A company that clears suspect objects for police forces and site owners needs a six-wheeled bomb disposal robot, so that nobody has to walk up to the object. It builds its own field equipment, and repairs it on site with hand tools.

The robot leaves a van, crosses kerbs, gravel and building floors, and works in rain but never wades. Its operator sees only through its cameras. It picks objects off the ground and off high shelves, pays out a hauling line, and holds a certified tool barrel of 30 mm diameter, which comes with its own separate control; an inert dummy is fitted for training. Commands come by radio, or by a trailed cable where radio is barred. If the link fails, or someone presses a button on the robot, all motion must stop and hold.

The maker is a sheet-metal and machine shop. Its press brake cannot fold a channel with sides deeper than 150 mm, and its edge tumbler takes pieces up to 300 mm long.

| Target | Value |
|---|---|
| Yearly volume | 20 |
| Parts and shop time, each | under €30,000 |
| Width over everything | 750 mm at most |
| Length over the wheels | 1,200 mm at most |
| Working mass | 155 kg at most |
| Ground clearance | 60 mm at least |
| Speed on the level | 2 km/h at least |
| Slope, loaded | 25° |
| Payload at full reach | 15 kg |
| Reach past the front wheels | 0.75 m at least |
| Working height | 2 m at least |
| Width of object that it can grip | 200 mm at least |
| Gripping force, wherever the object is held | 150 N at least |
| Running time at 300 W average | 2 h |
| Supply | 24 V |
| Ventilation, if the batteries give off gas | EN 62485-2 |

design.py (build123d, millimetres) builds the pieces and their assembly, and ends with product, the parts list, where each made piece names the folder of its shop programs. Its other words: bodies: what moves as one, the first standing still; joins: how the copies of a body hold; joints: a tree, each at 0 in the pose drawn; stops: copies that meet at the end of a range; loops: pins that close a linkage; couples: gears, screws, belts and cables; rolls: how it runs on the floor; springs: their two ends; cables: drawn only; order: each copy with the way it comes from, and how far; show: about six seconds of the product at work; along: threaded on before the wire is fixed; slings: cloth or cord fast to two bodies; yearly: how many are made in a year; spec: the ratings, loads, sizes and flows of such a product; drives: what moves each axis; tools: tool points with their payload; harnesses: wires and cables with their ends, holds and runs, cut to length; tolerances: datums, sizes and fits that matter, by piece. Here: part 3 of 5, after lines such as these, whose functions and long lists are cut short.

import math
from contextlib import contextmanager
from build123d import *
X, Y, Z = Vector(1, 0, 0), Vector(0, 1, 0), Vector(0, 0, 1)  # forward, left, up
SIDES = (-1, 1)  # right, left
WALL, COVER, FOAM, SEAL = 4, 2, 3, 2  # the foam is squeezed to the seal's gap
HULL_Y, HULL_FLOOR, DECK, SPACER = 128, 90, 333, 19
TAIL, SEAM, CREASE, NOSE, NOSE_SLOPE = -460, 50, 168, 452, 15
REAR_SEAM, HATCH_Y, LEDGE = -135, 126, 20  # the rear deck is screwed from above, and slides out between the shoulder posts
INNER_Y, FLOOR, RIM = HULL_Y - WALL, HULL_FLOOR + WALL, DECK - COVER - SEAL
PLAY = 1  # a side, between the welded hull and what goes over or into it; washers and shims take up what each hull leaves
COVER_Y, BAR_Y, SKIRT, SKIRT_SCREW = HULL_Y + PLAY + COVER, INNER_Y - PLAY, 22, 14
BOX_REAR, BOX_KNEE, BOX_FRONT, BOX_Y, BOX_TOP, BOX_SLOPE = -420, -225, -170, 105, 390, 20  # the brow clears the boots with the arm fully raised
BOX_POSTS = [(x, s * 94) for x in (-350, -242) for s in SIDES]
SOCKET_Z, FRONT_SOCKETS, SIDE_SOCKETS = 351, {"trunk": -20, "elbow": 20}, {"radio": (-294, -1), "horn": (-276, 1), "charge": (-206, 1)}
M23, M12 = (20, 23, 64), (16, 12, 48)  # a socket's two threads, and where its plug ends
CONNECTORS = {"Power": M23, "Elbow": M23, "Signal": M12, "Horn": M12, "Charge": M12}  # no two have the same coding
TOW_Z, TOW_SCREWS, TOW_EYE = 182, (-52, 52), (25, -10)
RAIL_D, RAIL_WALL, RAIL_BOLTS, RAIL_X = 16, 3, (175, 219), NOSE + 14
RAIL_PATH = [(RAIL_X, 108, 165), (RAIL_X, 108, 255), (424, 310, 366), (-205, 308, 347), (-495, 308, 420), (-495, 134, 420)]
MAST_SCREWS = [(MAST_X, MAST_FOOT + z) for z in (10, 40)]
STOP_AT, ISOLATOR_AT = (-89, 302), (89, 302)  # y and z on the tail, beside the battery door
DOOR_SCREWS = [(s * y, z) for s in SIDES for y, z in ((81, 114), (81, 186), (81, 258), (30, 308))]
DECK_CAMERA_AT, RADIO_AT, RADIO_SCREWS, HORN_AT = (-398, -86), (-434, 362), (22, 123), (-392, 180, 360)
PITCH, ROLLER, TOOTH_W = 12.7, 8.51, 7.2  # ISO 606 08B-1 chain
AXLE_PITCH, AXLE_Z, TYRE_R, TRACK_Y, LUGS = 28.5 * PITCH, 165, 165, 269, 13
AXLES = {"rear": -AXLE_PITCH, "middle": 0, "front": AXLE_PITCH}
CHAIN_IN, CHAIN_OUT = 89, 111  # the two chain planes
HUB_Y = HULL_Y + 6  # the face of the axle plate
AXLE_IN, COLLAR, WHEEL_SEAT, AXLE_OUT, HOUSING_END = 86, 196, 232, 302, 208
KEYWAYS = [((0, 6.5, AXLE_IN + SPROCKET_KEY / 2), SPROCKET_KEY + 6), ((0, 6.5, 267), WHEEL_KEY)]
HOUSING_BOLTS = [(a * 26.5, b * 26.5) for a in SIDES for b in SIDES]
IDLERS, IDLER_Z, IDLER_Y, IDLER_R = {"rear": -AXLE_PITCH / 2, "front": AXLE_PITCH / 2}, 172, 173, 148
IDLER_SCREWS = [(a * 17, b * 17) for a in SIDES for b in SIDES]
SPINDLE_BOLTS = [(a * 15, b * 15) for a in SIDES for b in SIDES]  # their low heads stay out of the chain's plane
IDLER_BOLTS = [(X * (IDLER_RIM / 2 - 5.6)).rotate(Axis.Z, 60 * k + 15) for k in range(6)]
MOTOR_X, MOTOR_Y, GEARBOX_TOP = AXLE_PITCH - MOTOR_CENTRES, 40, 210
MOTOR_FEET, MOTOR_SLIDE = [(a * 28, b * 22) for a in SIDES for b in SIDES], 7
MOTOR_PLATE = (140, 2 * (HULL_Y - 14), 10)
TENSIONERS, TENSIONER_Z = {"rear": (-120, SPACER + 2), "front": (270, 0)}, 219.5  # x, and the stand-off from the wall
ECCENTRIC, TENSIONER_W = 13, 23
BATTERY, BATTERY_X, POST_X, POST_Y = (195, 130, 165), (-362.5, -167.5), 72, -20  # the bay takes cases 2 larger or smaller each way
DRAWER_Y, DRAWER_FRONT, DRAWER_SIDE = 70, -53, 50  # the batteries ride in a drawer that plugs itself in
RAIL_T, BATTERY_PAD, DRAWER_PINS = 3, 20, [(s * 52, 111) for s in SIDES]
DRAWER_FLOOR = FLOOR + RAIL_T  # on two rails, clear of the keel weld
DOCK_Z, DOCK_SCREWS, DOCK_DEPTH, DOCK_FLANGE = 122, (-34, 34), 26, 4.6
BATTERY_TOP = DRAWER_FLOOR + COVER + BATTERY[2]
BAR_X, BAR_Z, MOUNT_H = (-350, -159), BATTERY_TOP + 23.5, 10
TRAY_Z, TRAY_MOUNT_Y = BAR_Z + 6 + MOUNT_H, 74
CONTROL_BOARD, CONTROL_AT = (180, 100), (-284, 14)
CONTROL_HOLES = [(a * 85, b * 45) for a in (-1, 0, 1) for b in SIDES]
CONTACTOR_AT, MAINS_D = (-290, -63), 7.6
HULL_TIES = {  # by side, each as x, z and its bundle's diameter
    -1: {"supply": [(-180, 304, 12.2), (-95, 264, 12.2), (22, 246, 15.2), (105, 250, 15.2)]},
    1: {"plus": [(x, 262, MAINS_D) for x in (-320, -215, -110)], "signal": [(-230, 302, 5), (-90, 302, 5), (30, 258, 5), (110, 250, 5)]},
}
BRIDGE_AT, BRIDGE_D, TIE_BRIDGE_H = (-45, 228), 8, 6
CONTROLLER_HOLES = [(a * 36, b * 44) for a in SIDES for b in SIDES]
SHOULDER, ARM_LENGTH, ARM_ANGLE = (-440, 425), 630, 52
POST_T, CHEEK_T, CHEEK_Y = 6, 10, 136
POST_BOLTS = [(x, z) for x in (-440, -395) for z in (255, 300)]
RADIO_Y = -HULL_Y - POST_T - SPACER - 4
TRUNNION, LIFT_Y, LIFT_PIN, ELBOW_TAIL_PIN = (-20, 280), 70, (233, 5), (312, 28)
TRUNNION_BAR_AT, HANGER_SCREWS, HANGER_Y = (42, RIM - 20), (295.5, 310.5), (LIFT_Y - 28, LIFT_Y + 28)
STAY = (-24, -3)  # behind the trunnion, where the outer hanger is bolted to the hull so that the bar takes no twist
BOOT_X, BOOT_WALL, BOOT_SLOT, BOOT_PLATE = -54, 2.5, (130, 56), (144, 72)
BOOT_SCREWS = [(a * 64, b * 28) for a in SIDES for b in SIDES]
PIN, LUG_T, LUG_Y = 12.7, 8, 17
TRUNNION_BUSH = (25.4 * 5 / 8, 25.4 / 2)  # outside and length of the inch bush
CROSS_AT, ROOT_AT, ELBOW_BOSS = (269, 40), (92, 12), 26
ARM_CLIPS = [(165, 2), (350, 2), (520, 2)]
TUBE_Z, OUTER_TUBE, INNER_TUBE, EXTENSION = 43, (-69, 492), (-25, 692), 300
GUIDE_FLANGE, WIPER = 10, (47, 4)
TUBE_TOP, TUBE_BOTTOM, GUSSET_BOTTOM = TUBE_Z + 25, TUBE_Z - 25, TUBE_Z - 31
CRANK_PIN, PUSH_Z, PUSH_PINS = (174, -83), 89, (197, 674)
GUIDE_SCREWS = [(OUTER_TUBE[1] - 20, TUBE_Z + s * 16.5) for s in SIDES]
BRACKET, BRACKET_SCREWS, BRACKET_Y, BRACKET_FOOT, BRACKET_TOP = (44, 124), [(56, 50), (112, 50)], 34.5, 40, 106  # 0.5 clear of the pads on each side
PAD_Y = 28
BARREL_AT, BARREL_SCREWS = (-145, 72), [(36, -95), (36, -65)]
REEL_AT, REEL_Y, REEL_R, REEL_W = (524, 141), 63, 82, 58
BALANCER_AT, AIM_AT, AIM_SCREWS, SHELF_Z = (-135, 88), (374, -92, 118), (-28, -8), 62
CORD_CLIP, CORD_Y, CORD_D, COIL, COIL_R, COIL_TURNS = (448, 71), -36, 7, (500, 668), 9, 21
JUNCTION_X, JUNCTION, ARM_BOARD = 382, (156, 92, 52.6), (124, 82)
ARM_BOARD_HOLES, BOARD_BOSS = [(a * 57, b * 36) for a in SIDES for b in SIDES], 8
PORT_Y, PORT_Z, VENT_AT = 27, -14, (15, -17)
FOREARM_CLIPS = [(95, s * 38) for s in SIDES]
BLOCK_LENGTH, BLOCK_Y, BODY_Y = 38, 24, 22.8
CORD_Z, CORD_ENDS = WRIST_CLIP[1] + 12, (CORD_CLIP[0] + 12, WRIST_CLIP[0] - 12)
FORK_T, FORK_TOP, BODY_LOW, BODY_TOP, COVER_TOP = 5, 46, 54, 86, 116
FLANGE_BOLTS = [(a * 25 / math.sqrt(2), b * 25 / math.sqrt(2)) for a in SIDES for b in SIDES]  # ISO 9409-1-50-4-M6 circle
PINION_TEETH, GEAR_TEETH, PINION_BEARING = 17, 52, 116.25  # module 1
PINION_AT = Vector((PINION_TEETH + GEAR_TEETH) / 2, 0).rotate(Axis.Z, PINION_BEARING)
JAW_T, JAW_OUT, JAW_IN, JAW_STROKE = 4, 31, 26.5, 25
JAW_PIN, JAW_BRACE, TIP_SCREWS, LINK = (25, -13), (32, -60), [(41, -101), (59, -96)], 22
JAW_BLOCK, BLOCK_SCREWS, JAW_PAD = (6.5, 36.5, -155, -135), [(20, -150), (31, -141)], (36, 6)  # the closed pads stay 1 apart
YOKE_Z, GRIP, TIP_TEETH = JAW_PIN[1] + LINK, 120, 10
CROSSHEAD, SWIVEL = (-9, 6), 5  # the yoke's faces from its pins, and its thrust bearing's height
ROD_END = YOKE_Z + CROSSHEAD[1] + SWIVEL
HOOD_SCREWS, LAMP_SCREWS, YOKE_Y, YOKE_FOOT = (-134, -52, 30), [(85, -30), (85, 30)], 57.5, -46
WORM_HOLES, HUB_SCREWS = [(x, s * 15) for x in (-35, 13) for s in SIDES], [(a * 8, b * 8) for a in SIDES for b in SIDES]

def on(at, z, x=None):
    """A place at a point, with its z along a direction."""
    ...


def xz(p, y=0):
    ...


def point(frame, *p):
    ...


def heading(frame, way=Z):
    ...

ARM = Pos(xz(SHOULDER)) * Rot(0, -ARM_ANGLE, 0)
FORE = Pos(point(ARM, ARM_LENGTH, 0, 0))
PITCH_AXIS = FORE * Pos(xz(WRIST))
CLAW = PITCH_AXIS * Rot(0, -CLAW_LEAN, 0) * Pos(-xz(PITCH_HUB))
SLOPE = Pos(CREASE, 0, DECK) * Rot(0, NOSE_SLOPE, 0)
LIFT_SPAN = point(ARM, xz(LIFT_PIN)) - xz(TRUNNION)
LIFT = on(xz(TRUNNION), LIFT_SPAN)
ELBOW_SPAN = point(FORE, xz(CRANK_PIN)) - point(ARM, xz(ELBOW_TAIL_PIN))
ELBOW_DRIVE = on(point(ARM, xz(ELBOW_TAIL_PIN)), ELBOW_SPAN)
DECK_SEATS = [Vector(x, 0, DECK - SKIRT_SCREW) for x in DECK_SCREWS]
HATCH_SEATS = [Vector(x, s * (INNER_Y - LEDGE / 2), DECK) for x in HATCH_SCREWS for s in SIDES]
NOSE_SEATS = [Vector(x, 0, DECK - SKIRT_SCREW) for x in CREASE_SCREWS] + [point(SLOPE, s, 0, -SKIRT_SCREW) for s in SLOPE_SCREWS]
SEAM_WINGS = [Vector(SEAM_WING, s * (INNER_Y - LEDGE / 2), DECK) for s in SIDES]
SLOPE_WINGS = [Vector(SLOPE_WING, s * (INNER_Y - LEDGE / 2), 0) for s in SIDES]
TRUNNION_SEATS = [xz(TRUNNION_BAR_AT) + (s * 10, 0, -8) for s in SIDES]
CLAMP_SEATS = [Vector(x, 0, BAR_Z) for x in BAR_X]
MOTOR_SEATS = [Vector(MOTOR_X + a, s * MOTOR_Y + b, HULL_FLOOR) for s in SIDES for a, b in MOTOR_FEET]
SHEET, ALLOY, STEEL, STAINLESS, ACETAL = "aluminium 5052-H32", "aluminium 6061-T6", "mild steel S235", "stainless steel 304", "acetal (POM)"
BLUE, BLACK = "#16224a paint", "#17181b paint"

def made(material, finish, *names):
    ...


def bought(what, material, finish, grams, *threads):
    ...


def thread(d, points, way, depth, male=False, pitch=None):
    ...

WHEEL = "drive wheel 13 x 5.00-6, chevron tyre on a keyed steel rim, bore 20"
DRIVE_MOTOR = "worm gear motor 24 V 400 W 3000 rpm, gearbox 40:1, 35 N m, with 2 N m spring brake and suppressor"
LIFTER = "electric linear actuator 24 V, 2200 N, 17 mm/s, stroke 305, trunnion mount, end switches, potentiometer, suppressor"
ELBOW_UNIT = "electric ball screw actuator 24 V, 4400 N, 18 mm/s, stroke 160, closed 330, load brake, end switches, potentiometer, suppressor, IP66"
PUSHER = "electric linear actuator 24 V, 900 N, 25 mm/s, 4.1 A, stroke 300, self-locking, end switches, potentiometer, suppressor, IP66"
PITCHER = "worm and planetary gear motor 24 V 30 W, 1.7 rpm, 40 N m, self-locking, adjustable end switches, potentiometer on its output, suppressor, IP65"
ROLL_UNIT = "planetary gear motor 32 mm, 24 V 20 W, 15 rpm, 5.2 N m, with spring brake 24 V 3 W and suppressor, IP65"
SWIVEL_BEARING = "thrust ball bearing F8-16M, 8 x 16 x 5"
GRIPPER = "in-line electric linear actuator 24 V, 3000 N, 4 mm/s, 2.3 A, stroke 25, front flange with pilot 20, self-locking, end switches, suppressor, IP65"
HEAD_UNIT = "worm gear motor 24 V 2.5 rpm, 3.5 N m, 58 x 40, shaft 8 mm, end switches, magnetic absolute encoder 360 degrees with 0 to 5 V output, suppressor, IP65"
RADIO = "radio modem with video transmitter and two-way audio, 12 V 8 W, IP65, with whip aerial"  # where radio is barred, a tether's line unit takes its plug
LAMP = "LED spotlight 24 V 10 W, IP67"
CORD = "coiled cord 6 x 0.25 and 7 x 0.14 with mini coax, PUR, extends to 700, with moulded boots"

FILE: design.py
STOP_UNIT = "latching emergency stop 22 mm with clip-on contact block, 1 NC 24 V 3 A"
SPRING_BASE = "aerial spring base 24 x 106, stem 16, stud M8"
BARREL = "inert dummy of the certified tool barrel"
CODINGS = {  # with the grams of socket and plug; the charger brings its own plug
    "Power": ("M23, 4 power and 4 signal contacts, keyed N", 45, 90), "Elbow": ("M23, 4 power and 4 signal contacts, keyed S", 45, 90),
    "Signal": ("M12, A-coded, 8 poles 2 A", 18, 28), "Horn": ("M12, B-coded, 5 poles 4 A", 18, 28), "Charge": ("M12 power, T-coded, female, 12 A 63 V", 20, None),
}
O = [(0, 0, 0)]

PIECES = {
    **made(SHEET, BLUE, "Left hull half", "Right hull half", "Nose plate", "Tail plate", "Doubler", "Axle plate", "Front deck", "Rear deck", "Nose cover", "Left box wall", "Right box wall", "Box front", "Box lid",
           "Deck ledge", "Cover tab", "Motor plate", "Tie bridge", "Battery door", "Door handle", "Battery drawer", "Drawer front", "Boot plate", "Camera hood", "Hood front", "Hood back"),
    **made(ALLOY, BLUE, "Battery rail", "Bulkhead", "Deck beam", "Cable bridge", "Box post", "Drawer pin"),
    **made(SHEET, BLACK, "Arm cheek", "Lift lug", "Elbow lug", "Pan bracket", "Pan bracket side", "Tilt yoke", "Junction cover", "Mast bracket"),
    **made(ALLOY, BLACK, "Arm cross tube", "Arm root tube"),
    **made(SHEET, "aluminium", "Electronics tray", "Reel flange", "Idler disc"),
    **made(ALLOY, "aluminium", "Battery bar", "Controller plate", "Trunnion bar", "Trunnion hanger", "Wall spacer", "Tensioner core", "Idler hub", "Idler rim", "Mast", "Tilt bar", "Jaw block"),
    **made(ALLOY, BLACK, "Axle housing", "Mast socket", "Barrel clamp", "Wrist block", "Wrist body", "Gear cover", "Pan housing", "Tip spacer"),
    **made(STEEL, BLACK, "Tow plate", "Tow lug", "Shoulder post", "Forearm tube", "Elbow tube", "Elbow crank", "Anchor lug", "Balancer ear",
           "Bracket pad", "Camera shelf", "Cord lug", "Reel bracket", "Junction base", "Left junction side", "Right junction side", "Wrist cheek", "Outer jaw plate", "Inner jaw plate"),
    **made("structural steel S355", BLACK, "Radio bracket", "Elbow gusset", "Claw cheek"),
    **made(STEEL, "zinc steel", "Bearing spacer", "Sprocket spacer", "Idler spacer", "Roll spacer", "Pan hub", "Reel spindle"),
    **made("alloy steel 42CrMo4", "zinc steel", "Axle", "Idler spindle", "Shoulder pin", "Clevis pin", "Extension pin", "Roll shaft"),
    **made("alloy steel 42CrMo4", "steel", "Roll gear", "Roll pinion"),
    **made(STAINLESS, "stainless steel", "Left rail", "Right rail", "Rail foot", "Elbow pin", "Jaw tip", "Jaw spacer", "Jaw pivot", "Jaw link", "Bar shim"),
    **made(STAINLESS, "blackened steel", "Extension tube", "Stop collar", "Extension lug"),
    **made(ACETAL, "black plastic", "Tensioner roller", "Front guide", "Tail slider", "Reel drum"),
    **made("phosphor bronze", "bronze", "Claw yoke"),
    **made("copper", "copper", "Battery link"),
    **made("foam", "black foam", "Deck seal", "Nose seal", "Lid seal", "Brow seal", "Junction seal", "Door seal", "Battery pad"),
    **made("rubber CR", "#9a5a2c rubber", "Boot"),
    **made("rubber CR", "black rubber", "Jaw pad"),
    **made("acrylic", "#101218 plastic", "Camera window"),
    **made("FR4", "green plastic", "Control board", "Arm board"),
    "Tyre": bought(WHEEL, "rubber", "#262628 rubber", 2100),
    "Rim": bought(WHEEL, "steel", "#d8d6c8 paint", 1100),
    "Valve": bought(WHEEL, "rubber", "black rubber", 8),
    "Idler tyre": bought("solid block-tread tyre 296 x 50", "rubber", "#262628 rubber", 1000),
    "Axle sprocket": bought("sprocket 08B-1, 17 teeth, hub 29 long, bore 20, keyway 6", "steel C45", "steel", 300),
    "Twin sprocket": bought("double sprocket for two chains 08B-1, 17 and 17 teeth, bore 20, keyway 6", "steel C45", "steel", 440),
    "Drive sprocket": bought("double sprocket for two chains 08B-1, 21 and 17 teeth, bore 20, keyway 6", "steel C45", "steel", 540),
    "Motor sprocket": bought("sprocket 08B-1, 11 teeth, hub 22 long, bore 20, keyway 6", "steel C45", "steel", 115),
    "Axle chain": bought("roller chain 08B-1, simplex, 74 pitches", "steel", "grey steel", 650),
    "Motor chain": bought("roller chain 08B-1, simplex, 42 pitches", "steel", "grey steel", 370),
    "Drive motor": bought(DRIVE_MOTOR, "aluminium and steel", "dark grey paint", 4800, thread(8, [(*p, FLOOR - AXLE_Z) for p in MOTOR_FEET], Z, 18), thread(6, [(*p, GEARBOX_TOP - AXLE_Z) for p in MOTOR_FEET], -Z, 12)),
    "Drive shaft": bought(DRIVE_MOTOR, "steel", "steel", 340, thread(8, [(0, 0, CHAIN_IN + 10.5 - MOTOR_Y)], -Z, 18)),
    "Battery": bought("sealed lead-acid battery 12 V 35 Ah, U1", "ABS and lead", "dark grey plastic", 10500, thread(6, [(s * POST_X, POST_Y, BATTERY[2] + 3) for s in SIDES], -Z, 14)),
    "Main fuse": bought("battery terminal fuse 100 A 58 V with holder", "copper and ceramic", "red plastic", 70, thread(6, [(-30, 0, 14)], Z, 10, True)),
    "Board fuse": bought("stud-mounted fuse holder M6 with blade fuse 25 A 58 V", "copper and PA6", "white plastic", 30, thread(6, [(-30, 0, 14)], Z, 10, True)),
    "Logic fuse": bought("stud-mounted fuse holder M6 with blade fuse 7.5 A 58 V", "copper and PA6", "brown plastic", 30, thread(6, [(-30, 0, 14)], Z, 10, True)),
    "Drawer plug": bought("blind-mate drawer plug, 2 poles 100 A, floating contacts", "PBT", "grey plastic", 80, thread(6, [(DOCK_DEPTH / 2, s * 18, 14) for s in SIDES], Z, 13, True)),
    "Drawer socket": bought("blind-mate drawer socket, 2 poles 100 A, touch-proof, crimp contacts 16 mm2", "PBT", "grey plastic", 80),
    "Fuse cover": bought("insulating cover for a battery terminal fuse holder", "silicone", "red rubber", 9),
    "Link cover": bought("insulating cover for a battery link 20 wide", "silicone", "black rubber", 6),
    "Post boot": bought("battery terminal boot for 16 mm2 cable", "silicone", "black rubber", 4),
    "Battery strap": bought("webbing battery strap 25 mm with cam buckle", "fabric", "black fabric", 35),
    "Contactor": bought("contactor 24 V coil, 100 A", "PBT", "black plastic", 190, thread(6, [(s * 18, 0, 28) for s in SIDES], Z, 12, True)),
    "Drive controller": bought("two-channel motor controller 24 V 2 x 40 A, serial input", "aluminium", BLACK, 380),
    "Rubber mount": bought("rubber buffer mount 15 x 10 M4, stud 10 mm and tapped hole", "rubber", "black rubber", 7, thread(4, O, -Z, 10, True), thread(4, [(0, 0, MOUNT_H)], -Z, 4)),
    "Stop button": bought(STOP_UNIT, "PA6", "red plastic", 28, thread(22, O, -Z, 13, True, 1.5)),
    "Stop contacts": bought(STOP_UNIT, "PA6", "grey plastic", 17),
    "Isolator": bought("battery isolator switch 100 A with key", "PA6", "red plastic", 110, thread(22, O, Z, 16, True, 1.5), thread(6, [(s * 12, 0, -26) for s in SIDES], -Z, 10, True)),
    **{f"{kind} socket": bought(f"panel socket {what}, IP67", "brass", "nickel", grams, thread(CONNECTORS[kind][0], O, -Z, 9, True, 1.5), thread(CONNECTORS[kind][1], [(0, 0, 4)], Z, 9, True, 1))
       for kind, (what, grams, _) in CODINGS.items()},
    **{f"{kind} plug": bought(f"cable plug {what}, IP67", "brass", "nickel", grams, thread(CONNECTORS[kind][1], [(0, 0, 5)], Z, 8, pitch=1)) for kind, (what, _, grams) in CODINGS.items() if grams},
    "Socket cap": bought("screw cap for socket M12", "brass", "nickel", 10, thread(12, [(0, 0, 5)], Z, 8, pitch=1)),
    "Socket nut": bought("gland locknut M20 x 1.5", "brass", "nickel", 4, thread(20, O, Z, 3, pitch=1.5)),
    "Panel nut": bought("panel nut M22 x 1.5", "brass", "nickel", 8, thread(22, O, Z, 4, pitch=1.5)),
    "Radio": bought(RADIO, "ASA", "#b9c0c2 plastic", 480, thread(5, [(0, 0, z) for z in RADIO_SCREWS], -Y, 9)),
    "Aerial": bought(RADIO, "stainless steel", "dark grey paint", 35),
    "Horn": bought("amplified horn loudspeaker 12 V 6 W with talk-back microphone and foot, IP65", "ASA", "#7d858e plastic", 420),
    "Deck camera": bought("bullet camera 12 V 1 W, IP67", "aluminium", "#b8b4a2 paint", 70, thread(12, O, -Z, 10, True)),
    "Shackle": bought("long D shackle 8 mm", "stainless steel", "grey steel", 85, thread(8, [(0, 8, 0)], Y, 10)),
    "Shackle pin": bought("shackle pin M8", "stainless steel", "grey steel", 20, thread(8, [(0, 0, -25)], -Z, 12, True)),
    "Mast spring": bought(SPRING_BASE, "spring steel", "stainless steel", 230),
    "Mast ferrule": bought(SPRING_BASE, "stainless steel", "stainless steel", 50, thread(8, O, Z, 14, True)),
    "Mast eye": bought("eye bolt M6", "stainless steel", "stainless steel", 22, thread(6, O, -Z, 12, True)),
    "Shoulder actuator": bought(LIFTER, "aluminium and steel", "aluminium", 1750),
    "Shoulder rod": bought(LIFTER, "stainless steel", "stainless steel", 600),
    "Rod wiper": bought(LIFTER, "polyurethane", "black plastic", 4),
    "Boot clamp": bought("stepless ear hose clamp 31 to 35 mm, band 12 wide", "stainless steel", "stainless steel", 9),
    "Elbow actuator": bought(ELBOW_UNIT, "aluminium and steel", "#8f9088 paint", 3400),
    "Elbow rod": bought(ELBOW_UNIT, "stainless steel", "stainless steel", 520),
    "Extension actuator": bought(PUSHER, "aluminium", "#23262c paint", 850),
    "Extension rod": bought(PUSHER, "stainless steel", "stainless steel", 330),
    "Pitch motor": bought(PITCHER, "aluminium and steel", BLACK, 780),
    "Pitch shaft": bought(PITCHER, "stainless steel", "stainless steel", 160),
    "Roll motor": bought(ROLL_UNIT, "steel", "nickel", 300, thread(3, [(0, s * 13) for s in SIDES], Z, 6)),
    "Roll motor shaft": bought(ROLL_UNIT, "steel", "steel", 15),
    "Jaw actuator": bought(GRIPPER, "aluminium and steel", "aluminium", 440),
    "Jaw push rod": bought(GRIPPER, "stainless steel", "stainless steel", 100, thread(6, [(0, 0, ROD_END)], Z, 13)),
    "Swivel screw": bought("shoulder screw ISO 7379 8 x 20, M6, thread lock", "steel", "blackened steel", 15, thread(6, [(0, 0, -20.1)], -Z, 10.9, True)),
    "Swivel bearing washer": bought(SWIVEL_BEARING, "steel", "steel", 1.5),
    "Swivel bearing cage": bought(SWIVEL_BEARING, "steel", "steel", 2.5),
    "Claw camera": bought("miniature camera 12 V 1 W with lamp, IP67", "aluminium", "#55565a paint", 45),
    "Head motor": bought(HEAD_UNIT, "zinc alloy", "dark grey paint", 390, thread(4, WORM_HOLES, -Z, 7)),
    "Head motor shaft": bought(HEAD_UNIT, "steel", "steel", 19),
    "Zoom camera": bought("zoom camera 12 V 4 W in a sealed case, IP66", "aluminium", "black paint", 230),
    "Spotlight": bought(LAMP, "aluminium", BLACK, 330, thread(4, LAMP_SCREWS, Z, 8)),
    "Spotlight bezel": bought(LAMP, "aluminium", "chrome", 40),
    "Spotlight lens": bought(LAMP, "glass", "#aab0b4 plastic", 30),
    "Aiming camera": bought("hooded camera 12 V 2 W, IP66", "aluminium", BLACK, 240, thread(5, [(a, 0) for a in AIM_SCREWS], Z, 9)),
    "Reel line": bought("braided hauling line 3 mm, 80 m", "polyester", "#cfc9c0 plastic", 480),
    "Coiled cord": bought(CORD, "polyurethane and copper", "black rubber", 90),
    "Cord boot": bought(CORD, "polyurethane", "black rubber", 2),
    "Cable balancer": bought("spring balancer 0.4 to 1 kg", "steel", "#a8955a paint", 280, thread(6, O, Z, 12)),
    "Barrel": bought(BARREL, "steel", "#23262c paint", 1500),
    "Barrel block": bought(BARREL, "aluminium", "aluminium", 600),
    "Barrel cap": bought("push-on cap 30 mm", "LDPE", "#e2dfd0 plastic", 14),
    "Wrist connector": bought("in-line circular connector pair, 16 poles 3 A, IP67", "brass", "nickel", 70),
    "Accessory plug": bought("circular cable plug M12, 3 poles", "brass", "grey steel", 25),
    "Axle bearing inner": {"bought": "BEARING 6204"},
    "Axle bearing outer": {"bought": "BEARING 6204"},
    "Idler bearing inner": {"bought": "BEARING 6002"},
    "Idler bearing outer": {"bought": "BEARING 6002"},
    "Roll bearing inner": {"bought": "BEARING 6805"},
    "Roll bearing outer": {"bought": "BEARING 6805"},
    "Grip bearing inner": {"bought": "BEARING 6005"},
    "Grip bearing outer": {"bought": "BEARING 6005"},
    "Pan bearing inner": {"bought": "BEARING 6902"},
    "Pan bearing outer": {"bought": "BEARING 6902"},
    "Lip seal": bought("shaft seal 25 x 47 x 7", "rubber NBR", "black rubber", 14),
    "Axle circlip": bought("internal circlip DIN 472 47 x 1.75", "spring steel", "blackened steel", 7) | {"flexible": True},
    "Tube wiper": bought("wiper ring 40 x 47 x 4", "rubber NBR", "black rubber", 3),
    "Tube insert": bought("ribbed end insert for square tube 50 x 50 x 3", "LDPE", "black plastic", 14),
    "Wing screw": bought("wing screw M5 x 12", "stainless steel", "stainless steel", 6, thread(5, O, -Z, 12, True)),
    "Board boss": bought("tapped weld stud ISO 13918 IT, M3, 6 x 8", "mild steel", "steel", 1.5, thread(3, [(0, 0, BOARD_BOSS)], -Z, 6)),
    "Axle key": bought("parallel key DIN 6885 A 6 x 6 x 56", "steel", "steel", 15),
    "Sprocket key": bought("parallel key DIN 6885 B 6 x 6 x 28", "steel", "steel", 8),
    "Gear key": bought("parallel key DIN 6885 B 6 x 6 x 14", "steel", "steel", 4),
    "Tab washer": bought("tab washer MB4, 20 x 36 x 1", "steel", "steel", 4),
    "Pinion bush": bought("composite bush 14 x 16 x 8", "bronze and PTFE on steel", "bronze", 3),
    "Roll locknut": bought("locknut KM4, M20 x 1", "steel", "steel", 19, thread(20, O, Z, 6, pitch=1)),
    "Pivot bush": bought("flanged composite bush 20 x 23 x 11.5, flange 30", "bronze and PTFE on steel", "bronze", 12),
    "Trunnion bush": bought("sintered bronze inch bush 12.7 x 15.875 x 12.7 (1/2 x 5/8 x 1/2)", "sintered bronze", "bronze", 6),
    "Wrist bush": bought("flanged plain bush 16 x 18 x 6, flange 24, plastic", "bearing plastic", "dark grey plastic", 1),
    "Tilt bush": bought("flanged sintered bush 8 x 12 x 8, flange 16 x 2", "sintered bronze", "bronze", 4),
    "Thrust washer": bought("thrust washer 20 x 32 x 1.5", "bronze", "bronze", 6),
    "Reel washer": bought("nylon spacer washer 12 x 24 x 4", "PA6", "white plastic", 2),
    "Pan circlip": bought("external circlip DIN 471 15 x 1", "spring steel", "blackened steel", 0.7) | {"flexible": True},
    "Large washer M8": bought("large washer ISO 7093 M8", "steel", "zinc steel", 6),
    "Large washer M6": bought("large washer ISO 7093 M6", "steel", "zinc steel", 3),
    "Cover standoff": bought("hexagon standoff M3 x 40, male and female", "brass", "nickel", 8, thread(3, O, -Z, 6, True), thread(3, [(0, 0, 40)], -Z, 7)),
    "Cable gland": bought("brass cable gland M16 x 1.5, cable 6 to 10 mm, IP68", "brass", "nickel", 25, thread(16, O, -Z, 6, True, 1.5)),
    "Cord gland": bought("brass cable gland M16 x 1.5, cable 4 to 8 mm, IP68", "brass", "nickel", 25, thread(16, O, -Z, 6, True, 1.5)),
    "Small gland": bought("brass cable gland M16 x 1.5, reducing seal 3 to 6 mm", "brass", "nickel", 25, thread(16, O, -Z, 6, True, 1.5)),
    "Gland nut": bought("gland locknut M16 x 1.5", "brass", "nickel", 2.8, thread(16, O, Z, 3, pitch=1.5)),
    "Breather": bought("membrane breather M12, IP67", "brass", "brass", 18, thread(12, O, -Z, 8, True)),
    "Cable clip": bought("cushioned cable clamp 9 mm, band 12 wide, M5", "steel and rubber", "zinc steel", 5),
    "Small clip": bought("cushioned cable clamp 6 mm, band 12 wide, M5", "steel and rubber", "blackened steel", 5),
    "Tie mount": bought("self-adhesive cable tie mount 19 x 19", "PA6", "black plastic", 1),
    # Screws without a lock nut are set with medium thread lock
    **{f"Screw M{d}x{n}": {"bought": f"ISO7380 M{d}x{n}"} for d, lengths in {3: (8,), 4: (6, 8, 10, 12, 30), 5: (8, 10, 12, 25, 30), 6: (10, 12, 16, 20, 30), 8: (16, 20, 25, 30, 35)}.items() for n in lengths},
    **{f"Cap screw {size}": {"bought": f"ISO4762 {size}"} for size in ("M3x20", "M4x40", "M5x16", "M5x55", "M6x35", "M6x50", "M12x20")},
    **{f"Hex bolt {size}": {"bought": f"ISO4017 {size}"} for size in ("M6x16", "M8x40", "M8x60")},
    **{f"Set screw {size}": {"bought": f"ISO4026 {size}"} for size in ("M4x6", "M5x12", "M6x8")},
    **{f"Lock nut {size}": {"bought": f"ISO7040 {size}"} for size in ("M5", "M8", "M12")},
    "Thin nut M12": {"bought": "ISO4035 M12"},
    **{f"Clinch nut {size}": {"bought": f"CLINCH {size}"} for size in ("M4", "M5")},
    **{f"Dowel {size}": {"bought": f"ISO2338 {size}"} for size in ("4x12", "6x16", "6x28", "8x20", "8x40")},
    "Countersunk screw M4x12": {"bought": "ISO10642 M4x12"},
    "Countersunk screw M4x16": {"bought": "ISO10642 M4x16"},
    "Terminal nut": {"bought": "ISO4032 M6"},
    "Skirt washer": {"bought": "NYLON M5"},
    "Drag washer": bought("crest-to-crest wave spring washer 15 x 20, free 6.5, solid 2, 24 N/mm", "stainless spring steel 301", "stainless steel", 1.5),
    "Sealing washer": {"bought": "NYLON M3"},
    "Clevis clip": {"bought": "DIN6799 10"},
    "Extension clip": {"bought": "DIN6799 6"},
    "Board standoff": {"bought": "STANDOFF M3x10"},
    "Cover insert": {"bought": "STANDOFF M5x6"},
}


# ---------------------------------------------------------------- where each copy sits, in the order of assembly

PLACES, BODIES, JOINS, ORDER, HOLDS = {name: [] for name in PIECES}, {"hull": []}, [], [], {}
BENCH = [ORDER]
HAND = {-1: "right", 1: "left"}


def copy(piece, body, place):
    PLACES[piece].append(place)
    name = f"{piece}-{len(PLACES[piece])}"
    BODIES.setdefault(body, []).append(name)
    return name


def step(names, way=Z, travel=60, **how):
    BENCH[-1].append({"put": list(names), **(how or {"from": way, "travel": travel})})
    return names


def fit(piece, body, place, way=None, travel=60, join=None, **how):
    """Fits one copy, which comes in along its own z unless a way is given; join is (kind, copies)."""
    name, = step([copy(piece, body, place)], way or heading(place), travel, **how)
    JOINS.extend([name, other, join[0]] for other in (join or ())[1:])
    return name


def fasten(piece, body, points, way, frame=Location(), travel=22, press=None, then=None):
    """Fits like screws or nuts at points of a frame, from way; then is the rest of the way from outside."""
    out = heading(frame, way)
    names = step([copy(piece, body, frame * on(p, way)) for p in points], out, travel, **({"path": [out * travel, then]} if then else {}))
    JOINS.extend([name, press, "press"] for name in names if press)
    return names


def unit(way, travel, *parts):
    return step([copy(*part) for part in parts], way, travel)


def bearing(kind, inner_body, outer_body, place, way, housing=None):
    inner, outer = unit(way, 30, (f"{kind} bearing inner", inner_body, place), (f"{kind} bearing outer", outer_body, place))
    if housing:
        JOINS.append([outer, housing, "press"])
    return inner

def clevis(body, frame, side, kind="Clevis", half=LUG_Y + LUG_T / 2, grip=42.4, **how):
    """A headed pin through a fork from that side, and its clip."""
    fit(f"{kind} pin", body, frame * on(Y * side * half, Y * side), travel=48, **how)
    seat = frame * on(Y * side * (half - grip), Y * -side, Z)
    fit(f"{kind} clip", body, seat, -heading(seat, X), 16)


def clip(name, body, place, size="Cable", screw="Screw M5x8"):
    HOLDS[name] = {"by": fit(f"{size} clip", body, place, travel=20), "at": point(place, 0, 12, 6), "along": heading(place, X)}
    fasten(screw, body, [(0, 0, 1.6)], Z, place)


def gland(name, body, place, wall, size="Cable"):
    HOLDS[name] = {"by": fit(f"{size} gland", body, place, travel=12), "at": point(place, 0, 0, 7), "along": heading(place)}
    fasten("Gland nut", body, [(0, 0, -wall)], -Z, place, 8)


def tie_mount(name, body, place, wall, bundle):
    HOLDS[name] = {"tie": fit("Tie mount", body, place, travel=30, join=("glue", wall)), "at": point(place, 0, 0, 5.2 + bundle / 2), "along": heading(place, X)}


def tie_bridge(name, place, wall, bundle):
    HOLDS[name] = {"tie": fit("Tie bridge", "hull", place, travel=30, join=("weld", wall)), "at": point(place, 0, 0, TIE_BRIDGE_H + 0.2 + bundle / 2), "along": heading(place, X)}


@contextmanager
def bench(name):
    """What is built on the bench, to be fitted later."""
    BENCH.append([])
    yield
    ORDER.append({"group": name, "steps": BENCH.pop()})


@contextmanager
def group(name, way=Z, travel=60, **how):
    """What is built on the bench, and then fitted as one."""
    with bench(name):
        yield
    step([f"@{name}"], way, travel, **how)


TUB = {s: f"{HAND[s].title()} hull half-1" for s in SIDES}
SHACKLE = Pos(NOSE + 6, 0, TOW_Z) * Pos(xz(TOW_EYE))
BRIDGES = {s: on(xz(BRIDGE_AT, s * INNER_Y), Y * -s, Z) for s in SIDES}
PACK_SOCKET = Pos(DRAWER_FRONT + 3, 0, DOCK_Z)
DOCK = PACK_SOCKET * Pos(2 * DOCK_DEPTH + 1, 0, 0) * Rot(0, 0, 180)


def build_hull():
    fit("Right hull half", "hull", Location())
    fit("Left hull half", "hull", Location(), Y, join=("weld", TUB[-1]))
    nose = fit("Nose plate", "hull", Pos(NOSE, 0, 0), X, join=("weld", *TUB.values()))  # aluminium and stainless seams are TIG welds
    tail = fit("Tail plate", "hull", Pos(TAIL, 0, 0), -X, join=("weld", *TUB.values()))
    for s in SIDES:
        fit("Doubler", "hull", Pos(0, s * (INNER_Y - 6), 0), Y * -s, 30, ("weld", TUB[s]))
        fit("Axle plate", "hull", Pos(0, s * (HUB_Y - 3), 0), Y * s, 30, ("weld", TUB[s]))
        fit("Battery rail", "hull", Pos(sum(BATTERY_X) / 2, s * (DRAWER_Y + PLAY + RAIL_T), FLOOR) * Rot(0, 0, 90 + 90 * s), Z, 260, ("weld", TUB[s]))
        fit("Cable bridge", "hull", BRIDGES[s], travel=20, join=("weld", TUB[s]))
        for name, ties in HULL_TIES[s].items():
            for k, (x, z, bundle) in enumerate(ties, 1):
                tie_bridge(f"{name} tie {k}", on((x, s * INNER_Y, z), Y * -s), TUB[s], bundle)
    fit("Motor plate", "hull", Pos(MOTOR_X, 0, HULL_FLOOR), -Z, join=("weld", *TUB.values()))
    fit("Deck beam", "hull", Pos(REAR_SEAM, 0, RIM - 6), join=("weld", *TUB.values()))
    with group("bulkhead", Z, 260):
        bulkhead = fit("Bulkhead", "hull", Pos(DOCK.position.X, 0, FLOOR) * Rot(0, 0, -90), join=("weld", *TUB.values()))
        for at in DRAWER_PINS:
            fit("Drawer pin", "hull", on((DOCK.position.X, *at), -X), join=("weld", bulkhead))
    fasten("Cover insert", "hull", [(TAIL - SEAL, *at) for at in DOOR_SCREWS], X, press=tail)
    for s in SIDES:
        ledge = fit("Deck ledge", "hull", Pos(0, s * (INNER_Y - LEDGE / 2), RIM), join=("weld", TUB[s], tail))
        fasten("Cover insert", "hull", [p - Z * COVER for p in HATCH_SEATS if p.Y * s > 0], -Z, travel=8, press=ledge)
        fasten("Clinch nut M5", "hull", [p + Y * s * INNER_Y for p in DECK_SEATS + NOSE_SEATS], Y * -s, press=TUB[s])
    for s, seat in zip(SIDES, SLOPE_WINGS):
        with group(f"{HAND[s]} cover tab", Z, 90):
            tab = fit("Cover tab", "hull", SLOPE * Pos(seat - Z * (COVER + SEAL)), join=("weld", TUB[s]))
            fasten("Cover insert", "hull", [seat - Z * COVER], -Z, SLOPE, 8, tab)
    fasten("Clinch nut M5", "hull", [(NOSE - WALL, s * RAIL_PATH[0][1], z) for s in SIDES for z in RAIL_BOLTS], -X, press=nose)
    with group("tow fitting", X):
        plate = fit("Tow plate", "hull", Pos(NOSE, 0, TOW_Z))
        fit("Tow lug", "hull", Pos(NOSE + 6, 0, TOW_Z), X, join=("weld", plate))
    fasten("Screw M8x20", "hull", [(NOSE + 6, y, TOW_Z) for y in TOW_SCREWS], X)
    fasten("Lock nut M8", "hull", [(NOSE - WALL, y, TOW_Z) for y in TOW_SCREWS], -X)
    fit("Shackle", "shackle", SHACKLE, X)
    fit("Shackle pin", "shackle", SHACKLE * on(Y * -18, -Y))


def end_screw(body, frame, z, way):
    fasten("Large washer M8", body, [(0, 0, z)], way, frame, 5)
    fasten("Screw M8x16", body, [Z * z + way * 2], way, frame)


def shims(seats, side):
    for p in seats:
        fit("Bar shim", "hull", on(p + Y * side * INNER_Y, Y * -side, Z), path=[Z * 20, Y * -side * 30, Z * 60] if p.X < REAR_SEAM else [Z * 70])


AXLE_FRAMES = {(s, a): on((x, 0, AXLE_Z), Y * s, X if a == "middle" else -X) for s in SIDES for a, x in AXLES.items()}
SPROCKETS, CHAINS, TYRES = {}, {}, {}


def build_running_gear():
    for (s, a), hub in AXLE_FRAMES.items():
        wheel, out = f"{HAND[s]} {a} wheel", Y * s
        with group(f"{HAND[s]} {a} cartridge", out):
            housing = fit("Axle housing", "hull", hub)
            outer = bearing("Axle", wheel, "hull", hub * Pos(0, 0, COLLAR - 14), out, housing)
            fit("Bearing spacer", wheel, hub * Pos(0, 0, INNER_Y + 14), -out, 70)
            inner = bearing("Axle", wheel, "hull", hub * Pos(0, 0, INNER_Y), -out)
            fit("Axle circlip", "hull", hub * Pos(0, 0, COLLAR + 0.05), travel=14, join=("snap", housing))
            fit("Lip seal", "hull", hub * Pos(0, 0, HOUSING_END - 7.5), join=("press", housing))
            axle = fit("Axle", wheel, hub, out, 130, ("press", inner, outer))
            fit("Sprocket spacer", wheel, hub * Pos(0, 0, CHAIN_OUT + TOOTH_W / 2), -out)
            fit("Axle key", wheel, hub * on(KEYWAYS[1][0], Y, Z), travel=10, join=("press", axle))
        fasten("Screw M6x20", "hull", [(*p, INNER_Y) for p in HOUSING_BOLTS], -Z, hub, 50, then=Z * 220)
        SPROCKETS[s, a] = fit({"rear": "Axle sprocket", "middle": "Twin sprocket", "front": "Drive sprocket"}[a], wheel, hub * Pos(0, 0, CHAIN_IN), -out, 32)
        fit("Sprocket key", wheel, hub * on(KEYWAYS[0][0], Y, Z), -out, 32)
        end_screw(wheel, hub, CHAIN_IN - TOOTH_W / 2, -Z)
    for s in SIDES:
        out = Y * s
        for (a, (x, off)), bolt in zip(TENSIONERS.items(), ("Hex bolt M8x60", "Hex bolt M8x40")):
            seat = on((x, s * INNER_Y, TENSIONER_Z), -out, Z)
            stack = [(bolt, 0, TENSIONER_W + 2), ("Large washer M8", 0, TENSIONER_W), ("Tensioner core", 0, 0), ("Tensioner roller", ECCENTRIC, 0.5)]
            with group(f"{HAND[s]} {a} tensioner", path=[out * -40, X * 40, Z * 160]):
                for piece, aside, z in stack + [("Large washer M8", 0, -2), ("Wall spacer", 0, -off)] * (off > 0):
                    fit(piece, "hull", seat * Pos(aside, 0, off + z), out, 70)
            fasten("Lock nut M8", "hull", [(0, 0, -WALL)], -Z, seat)
        for a, x in IDLERS.items():
            idler, root = f"{HAND[s]} {a} idler", on((x, 0, IDLER_Z), out)
            mid = root * Pos(0, 0, IDLER_Y)
            with group(idler, out):
                hub = fit("Idler hub", idler, mid)
                rings = [bearing("Idler", "hull", idler, mid * on(Z * -13, -Z), -out, hub)]
                fit("Idler spacer", "hull", mid * Pos(0, 0, -13))
                rings.append(bearing("Idler", "hull", idler, mid * Pos(0, 0, 13), out, hub))
                for k in SIDES:
                    fit("Idler disc", idler, mid * Pos(0, 0, 23 * k - 1), out * k)
                    fasten("Screw M5x12", idler, [(*p, 24 * k) for p in IDLER_SCREWS], Z * k, mid)
                    if k < 0:
                        fit("Idler tyre", idler, mid, join=("press", fit("Idler rim", idler, mid * Pos(0, 0, -22))))
                fasten("Cap screw M5x55", idler, [p + Z * 24 for p in IDLER_BOLTS], Z, mid, 58)
                fasten("Lock nut M5", idler, [p - Z * 24 for p in IDLER_BOLTS], -Z, mid)
                fit("Idler spindle", "hull", root, -out, join=("press", *rings))
                fasten("Large washer M6", "hull", [(0, 0, 22)], Z, mid)
                fasten("Screw M6x12", "hull", [(0, 0, 23.6)], Z, mid)
            fasten("Screw M6x16", "hull", [(*p, INNER_Y) for p in SPINDLE_BOLTS], -Z, root, 50, then=Z * 220)
    for seat in CLAMP_SEATS:
        fit("Battery bar", "hull", Pos(seat), path=[X * (SEAM - seat.X), Z * 80])
    for s in SIDES:
        shims(CLAMP_SEATS, s)
        fasten("Hex bolt M6x16", "hull", [p + Y * s * HULL_Y for p in CLAMP_SEATS], Y * s)
    for s in SIDES:
        out, rotor = Y * s, f"{HAND[s]} motor shaft"
        hub = on((MOTOR_X, 0, AXLE_Z), out)
        with group(f"{HAND[s]} gearmotor", Z, 260):
            unit(Z, 60, ("Drive motor", "hull", Pos(MOTOR_X, s * MOTOR_Y, AXLE_Z)), ("Drive shaft", rotor, hub * Pos(0, 0, MOTOR_Y)))
            SPROCKETS[s, "motor"] = fit("Motor sprocket", rotor, hub * Pos(0, 0, CHAIN_IN))
            end_screw(rotor, hub, CHAIN_IN + 11, Z)
        feet = [p - Z * MOTOR_PLATE[2] for p in MOTOR_SEATS if p.Y * s > 0]
        fasten("Large washer M8", "hull", feet, -Z)
        fasten("Screw M8x30", "hull", [p - Z * 2 for p in feet], -Z, travel=32)
        for a, piece, x, y in (("motor", "Motor chain", MOTOR_X, CHAIN_IN), ("middle", "Axle chain", 0, CHAIN_OUT), ("rear", "Axle chain", -AXLE_PITCH, CHAIN_IN)):
            CHAINS[s, a] = fit(piece, "hull", on((x, s * y, AXLE_Z), out), in_place="threaded")


STOP, ISOLATOR = on((TAIL, *STOP_AT), -X), on((TAIL + WALL, *ISOLATOR_AT), -X)
FUSE = Pos(BATTERY_X[0] - POST_X, POST_Y, BATTERY_TOP + 3) * Rot(0, 0, -90)
MINUS_POST = Vector(BATTERY_X[1] + POST_X, POST_Y, BATTERY_TOP + 3)
CONTACTOR, CONTROLLER = Pos(*CONTACTOR_AT, TRAY_Z + 3), Pos(MOTOR_X, 0, GEARBOX_TOP + 6)
TAPS = {name: CONTACTOR * Pos(s * 18, 0, 28) * Rot(0, 0, -90) for s, name in zip(SIDES, ("Logic fuse", "Board fuse"))}
NAMED = {}


def build_supply():
    fit("Controller plate", "hull", Pos(MOTOR_X, 0, GEARBOX_TOP), Z, 130)
    fasten("Screw M6x16", "hull", [(a * 28, s * (MOTOR_Y + 22)) for a in SIDES for s in SIDES], Z, CONTROLLER)
    fit("Drive controller", "hull", CONTROLLER, Z, 130)
    fasten("Screw M4x8", "hull", [(*p, 3) for p in CONTROLLER_HOLES], Z, CONTROLLER)
    fit("Isolator", "hull", ISOLATOR, path=[X * 45, Y * -40, Z * 80])
    fasten("Panel nut", "hull", [(0, 0, WALL)], Z, ISOLATOR, 40)
    fasten("Terminal nut", "hull", [(s * 12, 0, -28.5) for s in SIDES], -Z, ISOLATOR)
    button = fit("Stop button", "hull", STOP)
    fasten("Panel nut", "hull", [(0, 0, -WALL)], -Z, STOP, 40, then=(Y + Z) * 60)
    fit("Stop contacts", "hull", STOP, join=("snap", button), path=[X * 20, Y * 40, Z * 80])
    mounts = [Vector(x, s * TRAY_MOUNT_Y, TRAY_Z) for x in BAR_X for s in SIDES]
    fasten("Rubber mount", "hull", [p - Z * MOUNT_H for p in mounts], Z)
    with group("electronics", Z, 80):
        tray, board = fit("Electronics tray", "hull", Pos(0, 0, TRAY_Z)), Pos(*CONTROL_AT, TRAY_Z + 10)
        JOINS.extend([name, tray, "press"] for name in step([copy("Board standoff", "hull", board * Pos(*p, -10)) for p in CONTROL_HOLES], -Z))
        fasten("Clinch nut M4", "hull", [(s * 38, 0, -3) for s in SIDES], -Z, CONTACTOR, press=tray)
        fit("Control board", "hull", board)
        fasten("Screw M3x8", "hull", [(*p, 1.6) for p in CONTROL_HOLES], Z, board)
        fit("Contactor", "hull", CONTACTOR)
        fasten("Screw M4x10", "hull", [(s * 38, 0, 3) for s in SIDES], Z, CONTACTOR)
        for name, seat in TAPS.items():
            fit(name, "hull", seat)
            fasten("Terminal nut", "hull", [(0, 0, 4.5), (-30, 0, 15.5)], Z, seat)
    fasten("Screw M4x6", "hull", [p + Z * 3 for p in mounts], Z)
    fit("Drawer plug", "hull", DOCK, Z, 260)
    fasten("Screw M4x10", "hull", [(DOCK_FLANGE, y, 0) for y in DOCK_SCREWS], X, DOCK, then=Z * 260)
    fasten("Terminal nut", "hull", [(DOCK_DEPTH / 2, -18, 16.5), (DOCK_DEPTH / 2, 18, 19)], Z, DOCK)
    with bench("battery pack"):
        drawer, tail = fit("Battery drawer", "hull", Location()), Pos(TAIL - SEAL, 0, 0)
        front = fit("Drawer front", "hull", Pos(DRAWER_FRONT, 0, 0), X, join=("weld", drawer))
        door = fit("Battery door", "hull", tail, -X, join=("weld", drawer))
        fit("Door handle", "hull", tail * Pos(-WALL, 0, 150), -X, join=("weld", door))
        fit("Door seal", "hull", tail, X, 420, ("glue", door))
        fit("Drawer socket", "hull", PACK_SOCKET, X)
        fasten("Screw M4x10", "hull", [(DOCK_FLANGE, y, 0) for y in DOCK_SCREWS], X, PACK_SOCKET)
        fit("Battery pad", "hull", Pos(DRAWER_FRONT - 3, 0, 0), join=("glue", front))
        for k, x in enumerate(BATTERY_X, 1):
            battery = fit("Battery", "hull", Pos(x, 0, DRAWER_FLOOR + COVER))
            fit("Battery strap", "hull", Pos(x, 0, 0), join=("tie", drawer, battery), in_place="threaded")
            tie_mount(f"battery tie {k}", "hull", Pos(x + 40, 18, BATTERY_TOP), battery, MAINS_D)
        middle = Pos(sum(BATTERY_X) / 2, POST_Y, BATTERY_TOP + 3)
        link = fit("Battery link", "hull", middle)
        fuse = fit("Main fuse", "hull", FUSE)
        fasten("Terminal nut", "hull", [(-30, 0, 16.5)], Z, FUSE)
        fasten("Screw M6x12", "hull", [(x, POST_Y, BATTERY_TOP + 5) for x in (BATTERY_X[0] - POST_X, BATTERY_X[0] + POST_X, BATTERY_X[1] - POST_X)], Z)
        fasten("Screw M6x12", "hull", [MINUS_POST + Z * 2.5], Z)
        fit("Link cover", "hull", middle, join=("press", link))
        fit("Fuse cover", "hull", FUSE, join=("press", fuse))
        fit("Post boot", "hull", Pos(MINUS_POST), join=("press", battery))


LIFTS = {s: Pos(0, s * LIFT_Y, 0) * LIFT * Rot(0, 0, 90 + 90 * s) for s in SIDES}
RADIO_FRAME = Pos(xz(RADIO_AT, RADIO_Y))
PORTS = {name: (kind, on((BOX_FRONT, y, SOCKET_Z), X)) for kind, (name, y) in zip(("Power", "Elbow"), FRONT_SOCKETS.items())}
PORTS |= {name: (kind, on((x, s * BOX_Y, SOCKET_Z), Y * s)) for kind, (name, (x, s)) in zip(("Signal", "Horn", "Charge"), SIDE_SOCKETS.items())}


def build_deck():
    with group("shoulder actuators", Z, 260):
        fit("Trunnion bar", "hull", Pos(xz(TRUNNION_BAR_AT)))
        for s, frame in LIFTS.items():
            barrel = f"{HAND[s]} lift barrel"
            for y in HANGER_Y:
                hanger = fit("Trunnion hanger", "hull", Pos(xz(TRUNNION, s * y)), Y * s, 20)
                fasten("Trunnion bush", "hull", [xz(TRUNNION, s * (y - 6 if y > LIFT_Y else y + 6 - TRUNNION_BUSH[1]))], Y * s, press=hanger)
                fasten("Cap screw M6x50", "hull", [(TRUNNION_BAR_AT[0] + 20, s * y, z) for z in HANGER_SCREWS], X, travel=55)
                if y < LIFT_Y:
                    NAMED["lift", s], *_ = unit(Y * s, 20, ("Shoulder actuator", barrel, frame), ("Rod wiper", barrel, frame * Pos(0, 0, 201)), ("Shoulder rod", f"{HAND[s]} lift rod", frame * Pos(0, 0, LIFT_SPAN.length)))
    for s in SIDES:
        shims(TRUNNION_SEATS, s)
        fasten("Screw M6x16", "hull", [p + Y * s * HULL_Y for p in TRUNNION_SEATS], Y * s)
        stay = on(xz(TRUNNION, s * INNER_Y) + xz(STAY), Y * -s)
        fit("Wall spacer", "hull", stay * Pos(0, 0, PLAY), Z, 80)
        shims([xz(TRUNNION) + xz(STAY)], s)
        fasten("Screw M8x35", "hull", [(0, 0, -WALL)], -Z, stay, 38)
    fit("Deck seal", "hull", Pos(0, 0, RIM), Z, 10, ("glue", *TUB.values()))
    for s in SIDES:  # left out where the hull runs wide
        JOINS.extend([name, TUB[s], "glue"] for name in fasten("Skirt washer", "hull", [p + Y * s * HULL_Y for p in DECK_SEATS + NOSE_SEATS], Y * s, travel=5))
    with group("front deck", heading(LIFT), 420):
        deck = fit("Front deck", "hull", Location())
        fasten("Clinch nut M4", "hull", [(BOOT_X + a, s * LIFT_Y + b, DECK - COVER) for s in SIDES for a, b in BOOT_SCREWS], -Z, press=deck)
    with group("rear deck", path=[Z * 40, X * -340]):
        deck = fit("Rear deck", "hull", Location())
        right = fit("Right box wall", "hull", Location(), join=("weld", deck))
        left = fit("Left box wall", "hull", Location(), join=("weld", deck, right))
        fit("Box front", "hull", Pos(BOX_FRONT, 0, 0), join=("weld", deck, right, left))
        for p in BOX_POSTS:
            fit("Box post", "hull", Pos(*p, DECK), join=("weld", deck))
        for name, (kind, seat) in PORTS.items():
            NAMED[name] = fit(f"{kind} socket", "hull", seat, travel=12)
            fasten("Socket nut" if CONNECTORS[kind] == M23 else "Gland nut", "hull", [(0, 0, -COVER)], -Z, seat, 8)
    fasten("Screw M5x8", "hull", HATCH_SEATS, Z)
    fasten("Wing screw", "hull", SEAM_WINGS, Z)
    for s in SIDES:
        out = Y * s
        fasten("Screw M5x10", "hull", [p + out * COVER_Y for p in DECK_SEATS], out, travel=12)
        boot = fit("Boot", f"{HAND[s]} lift barrel", Pos(out * LIFT_Y) * LIFT, travel=440, join=("press", NAMED["lift", s]))
        fit("Boot plate", "hull", Pos(BOOT_X, s * LIFT_Y, DECK + SEAL), heading(LIFT), 440)
        fasten("Screw M4x10", "hull", [(BOOT_X + a, s * LIFT_Y + b, DECK + SEAL + 2) for a, b in BOOT_SCREWS], Z)
        fit("Boot clamp", f"{HAND[s]} lift barrel", Pos(out * LIFT_Y) * LIFT * Pos(0, 0, 165) * Rot(0, 0, 90 * s), travel=280, join=("clamp", boot))
        fit("Shoulder post", "hull", Pos(out * (HULL_Y + POST_T / 2)), out)
        fasten("Screw M8x20", "hull", [xz(p, s * (HULL_Y + POST_T)) for p in POST_BOLTS[1 + s:]], out)
        with group(f"{HAND[s]} rail", out, 200):
            rail = fit(f"{HAND[s].title()} rail", "hull", Location())
            fit("Rail foot", "hull", Pos(NOSE, s * RAIL_PATH[0][1], 0), -X, 20, ("weld", rail))
        fasten("Screw M5x30", "hull", [(RAIL_X + RAIL_D / 2, s * RAIL_PATH[0][1], z) for z in RAIL_BOLTS], X, travel=35)
        fasten("Cap screw M12x20", "hull", [(RAIL_PATH[-1][0], s * HULL_Y, RAIL_PATH[-1][2])], -out)
    with group("mast foot", Y):
        fit("Mast bracket", "hull", Pos(0, HULL_Y + POST_T, 0))
        fit("Mast socket", "hull", Location(), Y)
        fasten("Screw M6x16", "hull", [xz(p, HULL_Y + POST_T) for p in MAST_SCREWS], -Y)
    fasten("Screw M8x25", "hull", [xz(p, HULL_Y + 2 * POST_T) for p in POST_BOLTS[:2]], Y, travel=32)


def build_lower_arm():
    with group("lower arm", heading(ARM), 120):
        tube = fit("Arm cross tube", "lower arm", ARM * Pos(xz(CROSS_AT)))
        for y in (s * LIFT_Y + k * LUG_Y for s in SIDES for k in SIDES):
            fit("Lift lug", "lower arm", ARM * Pos(0, y, 0), -heading(ARM), join=("weld", tube))
        for s in SIDES:
            fit("Elbow lug", "lower arm", ARM * Pos(0, s * LUG_Y, 0), heading(ARM, X), join=("weld", tube))
        right = fit("Arm cheek", "lower arm", ARM * Pos(0, -CHEEK_Y - CHEEK_T / 2, 0), -Y, join=("weld", tube))
        root = fit("Arm root tube", "lower arm", ARM * Pos(xz(ROOT_AT)), Y, join=("weld", right))
        left = fit("Arm cheek", "lower arm", ARM * Pos(0, CHEEK_Y + CHEEK_T / 2, 0), Y, join=("weld", tube, root))
        for s, cheek in zip(SIDES, (right, left)):
            fasten("Pivot bush", "lower arm", [(0, s * CHEEK_Y, 0)], Y * -s, ARM, press=cheek)
            for k, p in enumerate(ARM_CLIPS if s < 0 else ARM_CLIPS[:2], 1):
                clip(f"{HAND[s]} clip {k}", "lower arm", ARM * on(xz(p, s * CHEEK_Y), Y * -s, X * -s))
    for s in SIDES:
        seat = on(xz(SHOULDER, s * (HULL_Y + POST_T)), Y * s)
        fit("Thrust washer", "hull", seat * Pos(0, 0, 12.5))
        fit("Shoulder pin", "hull", seat)
        fasten("Lock nut M12", "hull", [(0, 0, -POST_T)], -Z, seat)
        clevis("lower arm", ARM * Pos(xz(LIFT_PIN, s * LIFT_Y)), -s)
    unit(heading(ELBOW_DRIVE), 60, ("Elbow actuator", "elbow barrel", ELBOW_DRIVE), ("Elbow rod", "elbow rod", ELBOW_DRIVE * Pos(0, 0, ELBOW_SPAN.length)))
    clevis("lower arm", ARM * Pos(xz(ELBOW_TAIL_PIN)), -1, path=[Y * -60, heading(ARM) * 120])


JUNCTION_FRAME = FORE * Pos(JUNCTION_X, 0, 0)
REEL_FRAME = FORE * on(xz(REEL_AT, REEL_Y), Y)
PUSH_FRAME = FORE * on((PUSH_PINS[0], 0, PUSH_Z), X)
CORD_FRAME = FORE * on((0, CORD_Y, CORD_Z), X)
CONNECTOR, ACCESSORY = FORE * Pos(752, -60, -86), FORE * on((288, 0, -112), (0.2, 0, -1))


def build_forearm():
    with group("forearm", Z, 130):
        tube = fit("Forearm tube", "forearm", FORE)  # mild steel seams are MIG welds
        cross = fit("Elbow tube", "forearm", FORE * on((0, 0, 0), Y), -Z, join=("weld", tube))
        fit("Elbow gusset", "forearm", FORE, X, join=("weld", tube, cross))
        for s in SIDES:
            fit("Elbow crank", "forearm", FORE * Pos(0, s * LUG_Y, 0), -Z, join=("weld", tube))
            for p in BRACKET_SCREWS:
                fit("Bracket pad", "forearm", FORE * Pos(xz(p, s * PAD_Y)), Y * s, 20, ("weld", tube))
        fit("Anchor lug", "forearm", FORE * Pos(PUSH_PINS[0], 0, PUSH_Z), join=("weld", tube))
        fit("Balancer ear", "forearm", FORE * Pos(0, -27, 0), -Y, join=("weld", tube))
        fit("Camera shelf", "forearm", FORE, -Y, join=("weld", tube))
        fit("Cord lug", "forearm", FORE * Pos(xz(CORD_CLIP, -25)), -Y, join=("weld", tube))
        fit("Reel bracket", "forearm", FORE, Y, join=("weld", tube))
        base = fit("Junction base", "forearm", JUNCTION_FRAME, -Z, join=("weld", tube))
        for s in SIDES:
            fit(f"{HAND[s].title()} junction side", "forearm", JUNCTION_FRAME * Pos(0, s * (JUNCTION[1] / 2 - 0.75), 0), Y * s, 20, ("weld", base))
        board = JUNCTION_FRAME * on((0, 0, TUBE_BOTTOM - 1.5 - BOARD_BOSS), -Z)
        for p in ARM_BOARD_HOLES:  # stud-welded, so that the roof has no hole
            fit("Board boss", "forearm", board * Pos(*p, -BOARD_BOSS), join=("weld", base))
        for s in SIDES:
            fasten("Pivot bush", "forearm", [(0, s * (CHEEK_Y - 1.8), 0)], Y * s, FORE, press=cross)
        for name, s, y, size in (("junction", -1, -PORT_Y, "Cable"), ("accessory", -1, 0, "Small"), ("forearm", -1, PORT_Y, "Cable"), ("cord", 1, -PORT_Y, "Cord")):
            gland(f"{name} gland", "forearm", JUNCTION_FRAME * on((s * JUNCTION[0] / 2, y, PORT_Z), X * s), 1.5, size)
        fit("Arm board", "forearm", board, path=[X * 3, Z * -60])
        fasten("Cover standoff", "forearm", [(*p, 1.6) for p in ARM_BOARD_HOLES], Z, board)
        vent = JUNCTION_FRAME * on(xz(VENT_AT, JUNCTION[1] / 2), Y)
        fit("Breather", "forearm", vent, travel=12)
        fasten("Thin nut M12", "forearm", [(0, 0, -1.5)], -Z, vent, 10)
        clip("forearm clip", "forearm", FORE * on((*FOREARM_CLIPS[0], GUSSET_BOTTOM), -Z))
        clip("head clip", "forearm", FORE * Pos(*FOREARM_CLIPS[1], TUBE_BOTTOM), "Small")
        fit("Barrel clamp", "forearm", FORE)
        fasten("Screw M8x16", "forearm", [(*p, GUSSET_BOTTOM) for p in BARREL_SCREWS], -Z, FORE)
    pin = FORE * on((0, 0, 0), Y)
    fit("Elbow pin", "lower arm", pin, travel=300)
    for s in SIDES:
        end_screw("lower arm", pin, s * (CHEEK_Y + CHEEK_T), Z * s)
    fasten("Set screw M5x12", "lower arm", [(ARM_LENGTH, s * (CHEEK_Y + CHEEK_T / 2), 21.97) for s in SIDES], Z, ARM)
    clevis("forearm", FORE * Pos(xz(CRANK_PIN)), -1)
    with bench("front guide"):
        mouth = FORE * on((OUTER_TUBE[1], 0, TUBE_Z), -X)
        guide = fit("Front guide", "forearm", mouth)
        fit("Tube wiper", "forearm", mouth * Pos(0, 0, -GUIDE_FLANGE), X, 10, ("press", guide))
    fit("Tube insert", "forearm", FORE * on((OUTER_TUBE[0], 0, TUBE_Z), -X), travel=20, join=("press", tube))
    with group("extension", X, 560):
        tube = fit("Extension tube", "extension", FORE * Pos(0, 0, TUBE_Z))
        fit("Stop collar", "extension", FORE * on((PUSH_PINS[1] - 24, 0, TUBE_Z), X), join=("weld", tube))
        fit("Extension lug", "extension", FORE * Pos(PUSH_PINS[1], 0, PUSH_Z), join=("weld", tube))
        step(["@front guide"], -X, 540)
        fit("Tail slider", "extension", FORE * on((INNER_TUBE[0], 0, TUBE_Z), X), -X)
        fit("Wrist block", "extension", FORE * on((INNER_TUBE[1], 0, TUBE_Z), -X), X)
        fasten("Dowel 8x40", "extension", [(x, -20, TUBE_Z) for x in (INNER_TUBE[0] + 15, INNER_TUBE[1] - 15)], Y, FORE, 45, tube)
    for s in SIDES:
        fasten("Screw M4x10", "forearm", [xz(p, s * 25) for p in GUIDE_SCREWS], Y * s, FORE)
    unit(Z, 60, ("Extension actuator", "forearm", PUSH_FRAME), ("Extension rod", "extension rod", FORE * on((PUSH_PINS[1], 0, PUSH_Z), X, Z)))
    for body, x in zip(("forearm", "extension"), PUSH_PINS):
        clevis(body, FORE * Pos(x, 0, PUSH_Z) * Rot(0, 180, 0), -1, "Extension", 10, 20.5)


JAWS = {"rear": CLAW * Rot(0, 0, 180), "front": CLAW}
ROLL_MOTOR = CLAW * Pos(PINION_AT + Z * COVER_TOP) * Rot(0, 0, PINION_BEARING + 180)
PINION_MESH = Rot(0, 0, ((PINION_BEARING - 90) * GEAR_TEETH + 180) / PINION_TEETH)
PITCH_MOTOR = PITCH_AXIS * Pos(0, -BLOCK_Y - 6, 0)


def build_jaws():
    """The links' dowels are pressed while the bare yoke lies on the anvil; then each jaw is built on its link."""
    yoke = fit("Claw yoke", "yoke", CLAW * Pos(0, 0, YOKE_Z))
    for name, frame in JAWS.items():
        fit("Jaw link", f"{name} link", frame * Pos(xz(JAW_PIN)), heading(frame, X), 30)
        fit("Dowel 6x16", "yoke", frame * on((JAW_PIN[0], -8, YOKE_Z), Y), travel=30, join=("press", yoke))
    for name, frame in JAWS.items():
        jaw, near, far = f"{name} jaw", JAW_T - JAW_OUT, JAW_IN - JAW_T

        def screws(y, way):
            fasten("Countersunk screw M4x12", jaw, [xz(p, y) for p in (JAW_PIN, JAW_BRACE)], way, frame)
            fasten("Countersunk screw M4x16", jaw, [xz(p, y) for p in TIP_SCREWS], way, frame)
            fasten("Screw M4x12", jaw, [xz(p, y) - way * JAW_T for p in BLOCK_SCREWS], way, frame)

        with group(jaw, -heading(frame, Y), 80):
            fit("Outer jaw plate", jaw, frame * Pos(0, near - JAW_T / 2, 0))
            fit("Jaw tip", jaw, frame * Pos(0, near + JAW_T / 2, 0), heading(frame, Y))
            fasten("Jaw spacer", jaw, [xz(p, near) for p in (JAW_PIN, JAW_BRACE)], Y, frame)
            fasten("Tip spacer", jaw, [xz(p, near + JAW_T) for p in TIP_SCREWS], Y, frame)
            block = fit("Jaw block", jaw, frame * Pos(0, (near + far) / 2, 0), heading(frame, Y))
            fit("Jaw pad", jaw, frame, -heading(frame, X), 20, ("glue", block))
            screws(-JAW_OUT, -Y)
        fit("Jaw tip", jaw, frame * Pos(0, far - JAW_T / 2, 0), heading(frame, X), 100)
        fit("Inner jaw plate", jaw, frame * Pos(0, far + JAW_T / 2, 0), heading(frame, X), 100)
        screws(JAW_IN, Y)


def build_claw():
    up, ahead = heading(CLAW), heading(CLAW, X)
    for s in SIDES:
        fit("Claw cheek", "claw", CLAW * Rot(0, 0, 90 - 90 * s), -up)
    fasten("Screw M6x12", "claw", [(*p, FORK_TOP - FORK_T) for p in FLANGE_BOLTS], -Z, CLAW)
    unit(-up, 60, ("Swivel bearing washer", "push rod", CLAW * Pos(0, 0, ROD_END - 1.5)), ("Swivel bearing cage", "yoke", CLAW * Pos(0, 0, ROD_END - SWIVEL)))
    with group("jaws", -up, 80):
        build_jaws()
    fasten("Swivel screw", "push rod", [(0, 0, ROD_END - 20.1)], -Z, CLAW, 90, then=Y * 80)
    for s in SIDES:
        seat = CLAW * on(Y * s * (JAW_OUT + 0.5), Y * s)
        fit("Jaw pivot", "claw", seat, path=[Y * s * -9.4, up * -37, ahead * 120])
        fasten("Screw M8x16", "claw", [(0, 0, FORK_T)], Z, seat)
